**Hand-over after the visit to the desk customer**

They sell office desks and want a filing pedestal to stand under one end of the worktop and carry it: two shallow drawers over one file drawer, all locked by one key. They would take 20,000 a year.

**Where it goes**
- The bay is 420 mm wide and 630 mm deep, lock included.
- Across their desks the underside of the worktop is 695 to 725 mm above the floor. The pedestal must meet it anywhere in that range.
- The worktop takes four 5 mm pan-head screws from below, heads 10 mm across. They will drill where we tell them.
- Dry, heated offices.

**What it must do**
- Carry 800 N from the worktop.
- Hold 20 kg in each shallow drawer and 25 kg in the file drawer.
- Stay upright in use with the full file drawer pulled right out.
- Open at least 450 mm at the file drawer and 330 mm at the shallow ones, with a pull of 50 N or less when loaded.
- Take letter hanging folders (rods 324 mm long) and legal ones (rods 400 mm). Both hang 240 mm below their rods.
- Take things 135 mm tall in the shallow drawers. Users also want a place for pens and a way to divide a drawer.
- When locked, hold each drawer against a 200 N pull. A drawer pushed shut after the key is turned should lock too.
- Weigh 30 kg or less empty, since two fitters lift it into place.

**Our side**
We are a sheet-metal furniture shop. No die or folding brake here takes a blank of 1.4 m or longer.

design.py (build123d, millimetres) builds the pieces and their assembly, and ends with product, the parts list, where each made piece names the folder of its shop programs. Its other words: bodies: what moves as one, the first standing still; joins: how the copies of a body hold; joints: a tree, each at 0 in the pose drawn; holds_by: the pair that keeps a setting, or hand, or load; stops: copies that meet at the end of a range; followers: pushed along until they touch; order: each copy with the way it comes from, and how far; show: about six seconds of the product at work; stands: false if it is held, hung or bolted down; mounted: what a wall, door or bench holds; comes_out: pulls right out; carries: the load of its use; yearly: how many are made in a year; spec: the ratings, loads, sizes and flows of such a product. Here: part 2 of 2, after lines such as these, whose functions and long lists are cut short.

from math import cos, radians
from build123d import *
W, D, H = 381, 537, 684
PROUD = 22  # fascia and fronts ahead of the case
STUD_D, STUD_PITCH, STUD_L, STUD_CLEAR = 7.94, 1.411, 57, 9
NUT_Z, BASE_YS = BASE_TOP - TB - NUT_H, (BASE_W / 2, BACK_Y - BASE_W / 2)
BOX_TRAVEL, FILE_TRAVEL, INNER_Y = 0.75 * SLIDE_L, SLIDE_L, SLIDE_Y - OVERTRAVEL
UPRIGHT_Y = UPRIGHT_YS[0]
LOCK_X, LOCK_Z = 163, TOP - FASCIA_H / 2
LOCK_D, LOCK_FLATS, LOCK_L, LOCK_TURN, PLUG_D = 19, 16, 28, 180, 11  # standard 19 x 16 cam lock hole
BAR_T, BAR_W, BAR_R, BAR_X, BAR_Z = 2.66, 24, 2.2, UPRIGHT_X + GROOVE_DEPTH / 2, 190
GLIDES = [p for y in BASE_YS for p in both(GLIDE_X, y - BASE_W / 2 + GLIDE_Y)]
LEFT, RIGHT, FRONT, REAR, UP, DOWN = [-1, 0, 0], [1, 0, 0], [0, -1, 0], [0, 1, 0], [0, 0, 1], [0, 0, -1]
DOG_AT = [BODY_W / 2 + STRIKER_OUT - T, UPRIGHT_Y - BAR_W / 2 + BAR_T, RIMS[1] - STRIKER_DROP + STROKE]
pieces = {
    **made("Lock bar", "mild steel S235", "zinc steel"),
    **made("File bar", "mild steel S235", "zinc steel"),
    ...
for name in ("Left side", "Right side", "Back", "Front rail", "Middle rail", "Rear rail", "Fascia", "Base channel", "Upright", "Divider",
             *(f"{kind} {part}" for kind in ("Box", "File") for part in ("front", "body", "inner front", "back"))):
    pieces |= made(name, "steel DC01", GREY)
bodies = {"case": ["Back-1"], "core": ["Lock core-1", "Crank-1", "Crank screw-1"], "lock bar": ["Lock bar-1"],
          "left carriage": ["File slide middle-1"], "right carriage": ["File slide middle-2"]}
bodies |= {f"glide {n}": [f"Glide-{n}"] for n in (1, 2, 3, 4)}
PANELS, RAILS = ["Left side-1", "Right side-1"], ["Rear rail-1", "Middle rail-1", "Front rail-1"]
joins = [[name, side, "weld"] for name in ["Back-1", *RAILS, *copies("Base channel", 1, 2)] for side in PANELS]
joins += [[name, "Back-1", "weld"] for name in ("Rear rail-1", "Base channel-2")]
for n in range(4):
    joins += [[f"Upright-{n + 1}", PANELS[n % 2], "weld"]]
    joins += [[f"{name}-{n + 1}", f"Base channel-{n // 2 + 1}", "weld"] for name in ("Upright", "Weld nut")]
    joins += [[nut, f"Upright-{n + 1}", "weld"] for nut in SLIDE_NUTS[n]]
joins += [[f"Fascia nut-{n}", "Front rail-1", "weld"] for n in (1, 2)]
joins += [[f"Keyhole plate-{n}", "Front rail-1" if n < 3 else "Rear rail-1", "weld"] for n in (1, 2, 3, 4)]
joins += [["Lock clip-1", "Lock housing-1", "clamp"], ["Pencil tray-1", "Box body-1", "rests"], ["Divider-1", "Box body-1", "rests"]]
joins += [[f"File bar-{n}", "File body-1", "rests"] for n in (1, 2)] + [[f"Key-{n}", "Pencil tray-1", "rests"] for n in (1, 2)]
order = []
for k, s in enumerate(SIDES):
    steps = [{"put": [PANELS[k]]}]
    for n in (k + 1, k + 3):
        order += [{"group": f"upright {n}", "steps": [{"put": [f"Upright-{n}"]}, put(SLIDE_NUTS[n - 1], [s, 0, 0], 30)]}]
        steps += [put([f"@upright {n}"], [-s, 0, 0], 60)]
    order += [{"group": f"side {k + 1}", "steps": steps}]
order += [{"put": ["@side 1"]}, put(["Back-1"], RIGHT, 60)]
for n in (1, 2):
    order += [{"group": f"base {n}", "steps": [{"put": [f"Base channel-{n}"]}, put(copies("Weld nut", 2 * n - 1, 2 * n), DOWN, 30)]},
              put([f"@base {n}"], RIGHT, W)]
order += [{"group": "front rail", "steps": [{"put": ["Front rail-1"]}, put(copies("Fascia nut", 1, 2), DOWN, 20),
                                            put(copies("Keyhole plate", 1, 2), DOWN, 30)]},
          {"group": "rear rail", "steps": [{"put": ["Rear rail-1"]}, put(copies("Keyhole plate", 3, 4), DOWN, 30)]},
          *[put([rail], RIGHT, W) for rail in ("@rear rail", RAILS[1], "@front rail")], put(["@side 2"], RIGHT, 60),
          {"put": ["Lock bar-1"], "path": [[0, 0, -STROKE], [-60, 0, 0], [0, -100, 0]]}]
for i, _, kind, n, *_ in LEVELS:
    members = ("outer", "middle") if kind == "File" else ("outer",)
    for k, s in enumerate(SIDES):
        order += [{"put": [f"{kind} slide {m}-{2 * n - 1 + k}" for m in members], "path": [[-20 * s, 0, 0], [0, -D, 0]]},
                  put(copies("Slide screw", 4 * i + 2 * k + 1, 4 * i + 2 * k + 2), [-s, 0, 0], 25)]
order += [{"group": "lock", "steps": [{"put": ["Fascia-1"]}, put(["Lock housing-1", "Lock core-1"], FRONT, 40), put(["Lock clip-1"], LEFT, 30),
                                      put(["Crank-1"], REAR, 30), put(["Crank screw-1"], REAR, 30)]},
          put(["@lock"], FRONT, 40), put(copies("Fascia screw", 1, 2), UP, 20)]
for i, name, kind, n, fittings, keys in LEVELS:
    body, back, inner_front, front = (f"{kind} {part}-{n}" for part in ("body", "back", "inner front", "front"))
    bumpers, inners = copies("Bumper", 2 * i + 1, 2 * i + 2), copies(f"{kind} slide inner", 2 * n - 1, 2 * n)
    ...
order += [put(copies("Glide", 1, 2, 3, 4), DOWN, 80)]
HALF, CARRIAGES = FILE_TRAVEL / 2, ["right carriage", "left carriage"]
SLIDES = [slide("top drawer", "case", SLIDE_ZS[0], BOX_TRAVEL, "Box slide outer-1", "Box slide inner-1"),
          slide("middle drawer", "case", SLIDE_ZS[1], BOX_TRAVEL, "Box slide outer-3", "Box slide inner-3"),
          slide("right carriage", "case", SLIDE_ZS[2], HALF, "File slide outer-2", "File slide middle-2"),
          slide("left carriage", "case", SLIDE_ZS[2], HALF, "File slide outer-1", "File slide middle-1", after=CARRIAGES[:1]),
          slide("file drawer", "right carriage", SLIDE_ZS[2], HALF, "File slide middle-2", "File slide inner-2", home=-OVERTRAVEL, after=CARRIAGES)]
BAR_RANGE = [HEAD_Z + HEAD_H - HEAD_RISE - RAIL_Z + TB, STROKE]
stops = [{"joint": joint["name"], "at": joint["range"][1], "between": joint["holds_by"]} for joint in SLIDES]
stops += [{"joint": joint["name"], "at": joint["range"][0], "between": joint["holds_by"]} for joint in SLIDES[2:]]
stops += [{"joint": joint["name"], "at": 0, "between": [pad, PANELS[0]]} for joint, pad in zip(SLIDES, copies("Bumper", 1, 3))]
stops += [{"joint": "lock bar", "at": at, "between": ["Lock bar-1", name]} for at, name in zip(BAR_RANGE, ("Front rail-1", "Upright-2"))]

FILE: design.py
product = {
    "name": "Open-top steel filing pedestal, box/box/file",
    "yearly": 20000,
    "pieces": pieces,
    "bodies": bodies,
    "joins": joins,
    "joints": [
        *SLIDES,
        {"name": "lock", "type": "hinge", "on": "case", "moves": "core", "at": [LOCK_X, 0, LOCK_Z], "axis": FRONT, "range": [0, LOCK_TURN],
         "holds_by": ["Lock housing-1", "Lock core-1"]},
        {"name": "lock bar", "type": "slide", "on": "case", "moves": "lock bar", "at": [BAR_X, UPRIGHT_Y, BAR_Z], "axis": DOWN,
         "range": BAR_RANGE},
        *[{"name": f"glide {n}", "type": "screw", "on": "case", "moves": f"glide {n}", "at": [*p, NUT_Z], "axis": DOWN, "pitch": STUD_PITCH,
           "range": [0, 360 * STUD_L / STUD_PITCH], "comes_out": True} for n, p in enumerate(GLIDES, 1)],
    ],
    "followers": [{"joint": "lock bar", "between": ["Lock bar-1", "Crank-1"], "toward": 1}],
    "stops": stops,
    "order": order,
    "show": [
        {"move": {"top drawer": BOX_TRAVEL}, "seconds": 1},
        {"move": {"top drawer": 0}, "seconds": 0.7},
        {"move": {"middle drawer": BOX_TRAVEL}, "seconds": 0.8},
        {"move": {"middle drawer": 0}, "seconds": 0.7},
        {"move": dict.fromkeys([*CARRIAGES, "file drawer"], HALF), "seconds": 1.2},
        {"move": dict.fromkeys([*CARRIAGES, "file drawer"], 0), "seconds": 0.9},
        {"move": {"lock": LOCK_TURN}, "seconds": 0.6},
        {"move": {"lock": 0}, "seconds": 0.6},
    ],
    # It stands on its glides and is fixed under the desk, whose four 5 mm pan-head screws lie in the keyholes. The desk keeps
    # it from tipping, so it has no counterweight
    "stands": False,
    "mounted": ["Front rail-1", "Rear rail-1"],
    "carries": [{"on": PANELS, "newtons": 900}, {"on": ["Box body-1"], "newtons": 225}, {"on": ["Box body-2"], "newtons": 225},
                {"on": ["File body-1"], "newtons": 315}],
    "spec": {"size": [W, D + PROUD, None], "work": [{"drive": "lock", "by": "finger", "out": "lock bar", "travel": 13}],
             "loads": [{"on": "Lock bar-1", "newtons": 220, "way": FRONT, "at": DOG_AT}]},  # a hard pull on a locked drawer
}
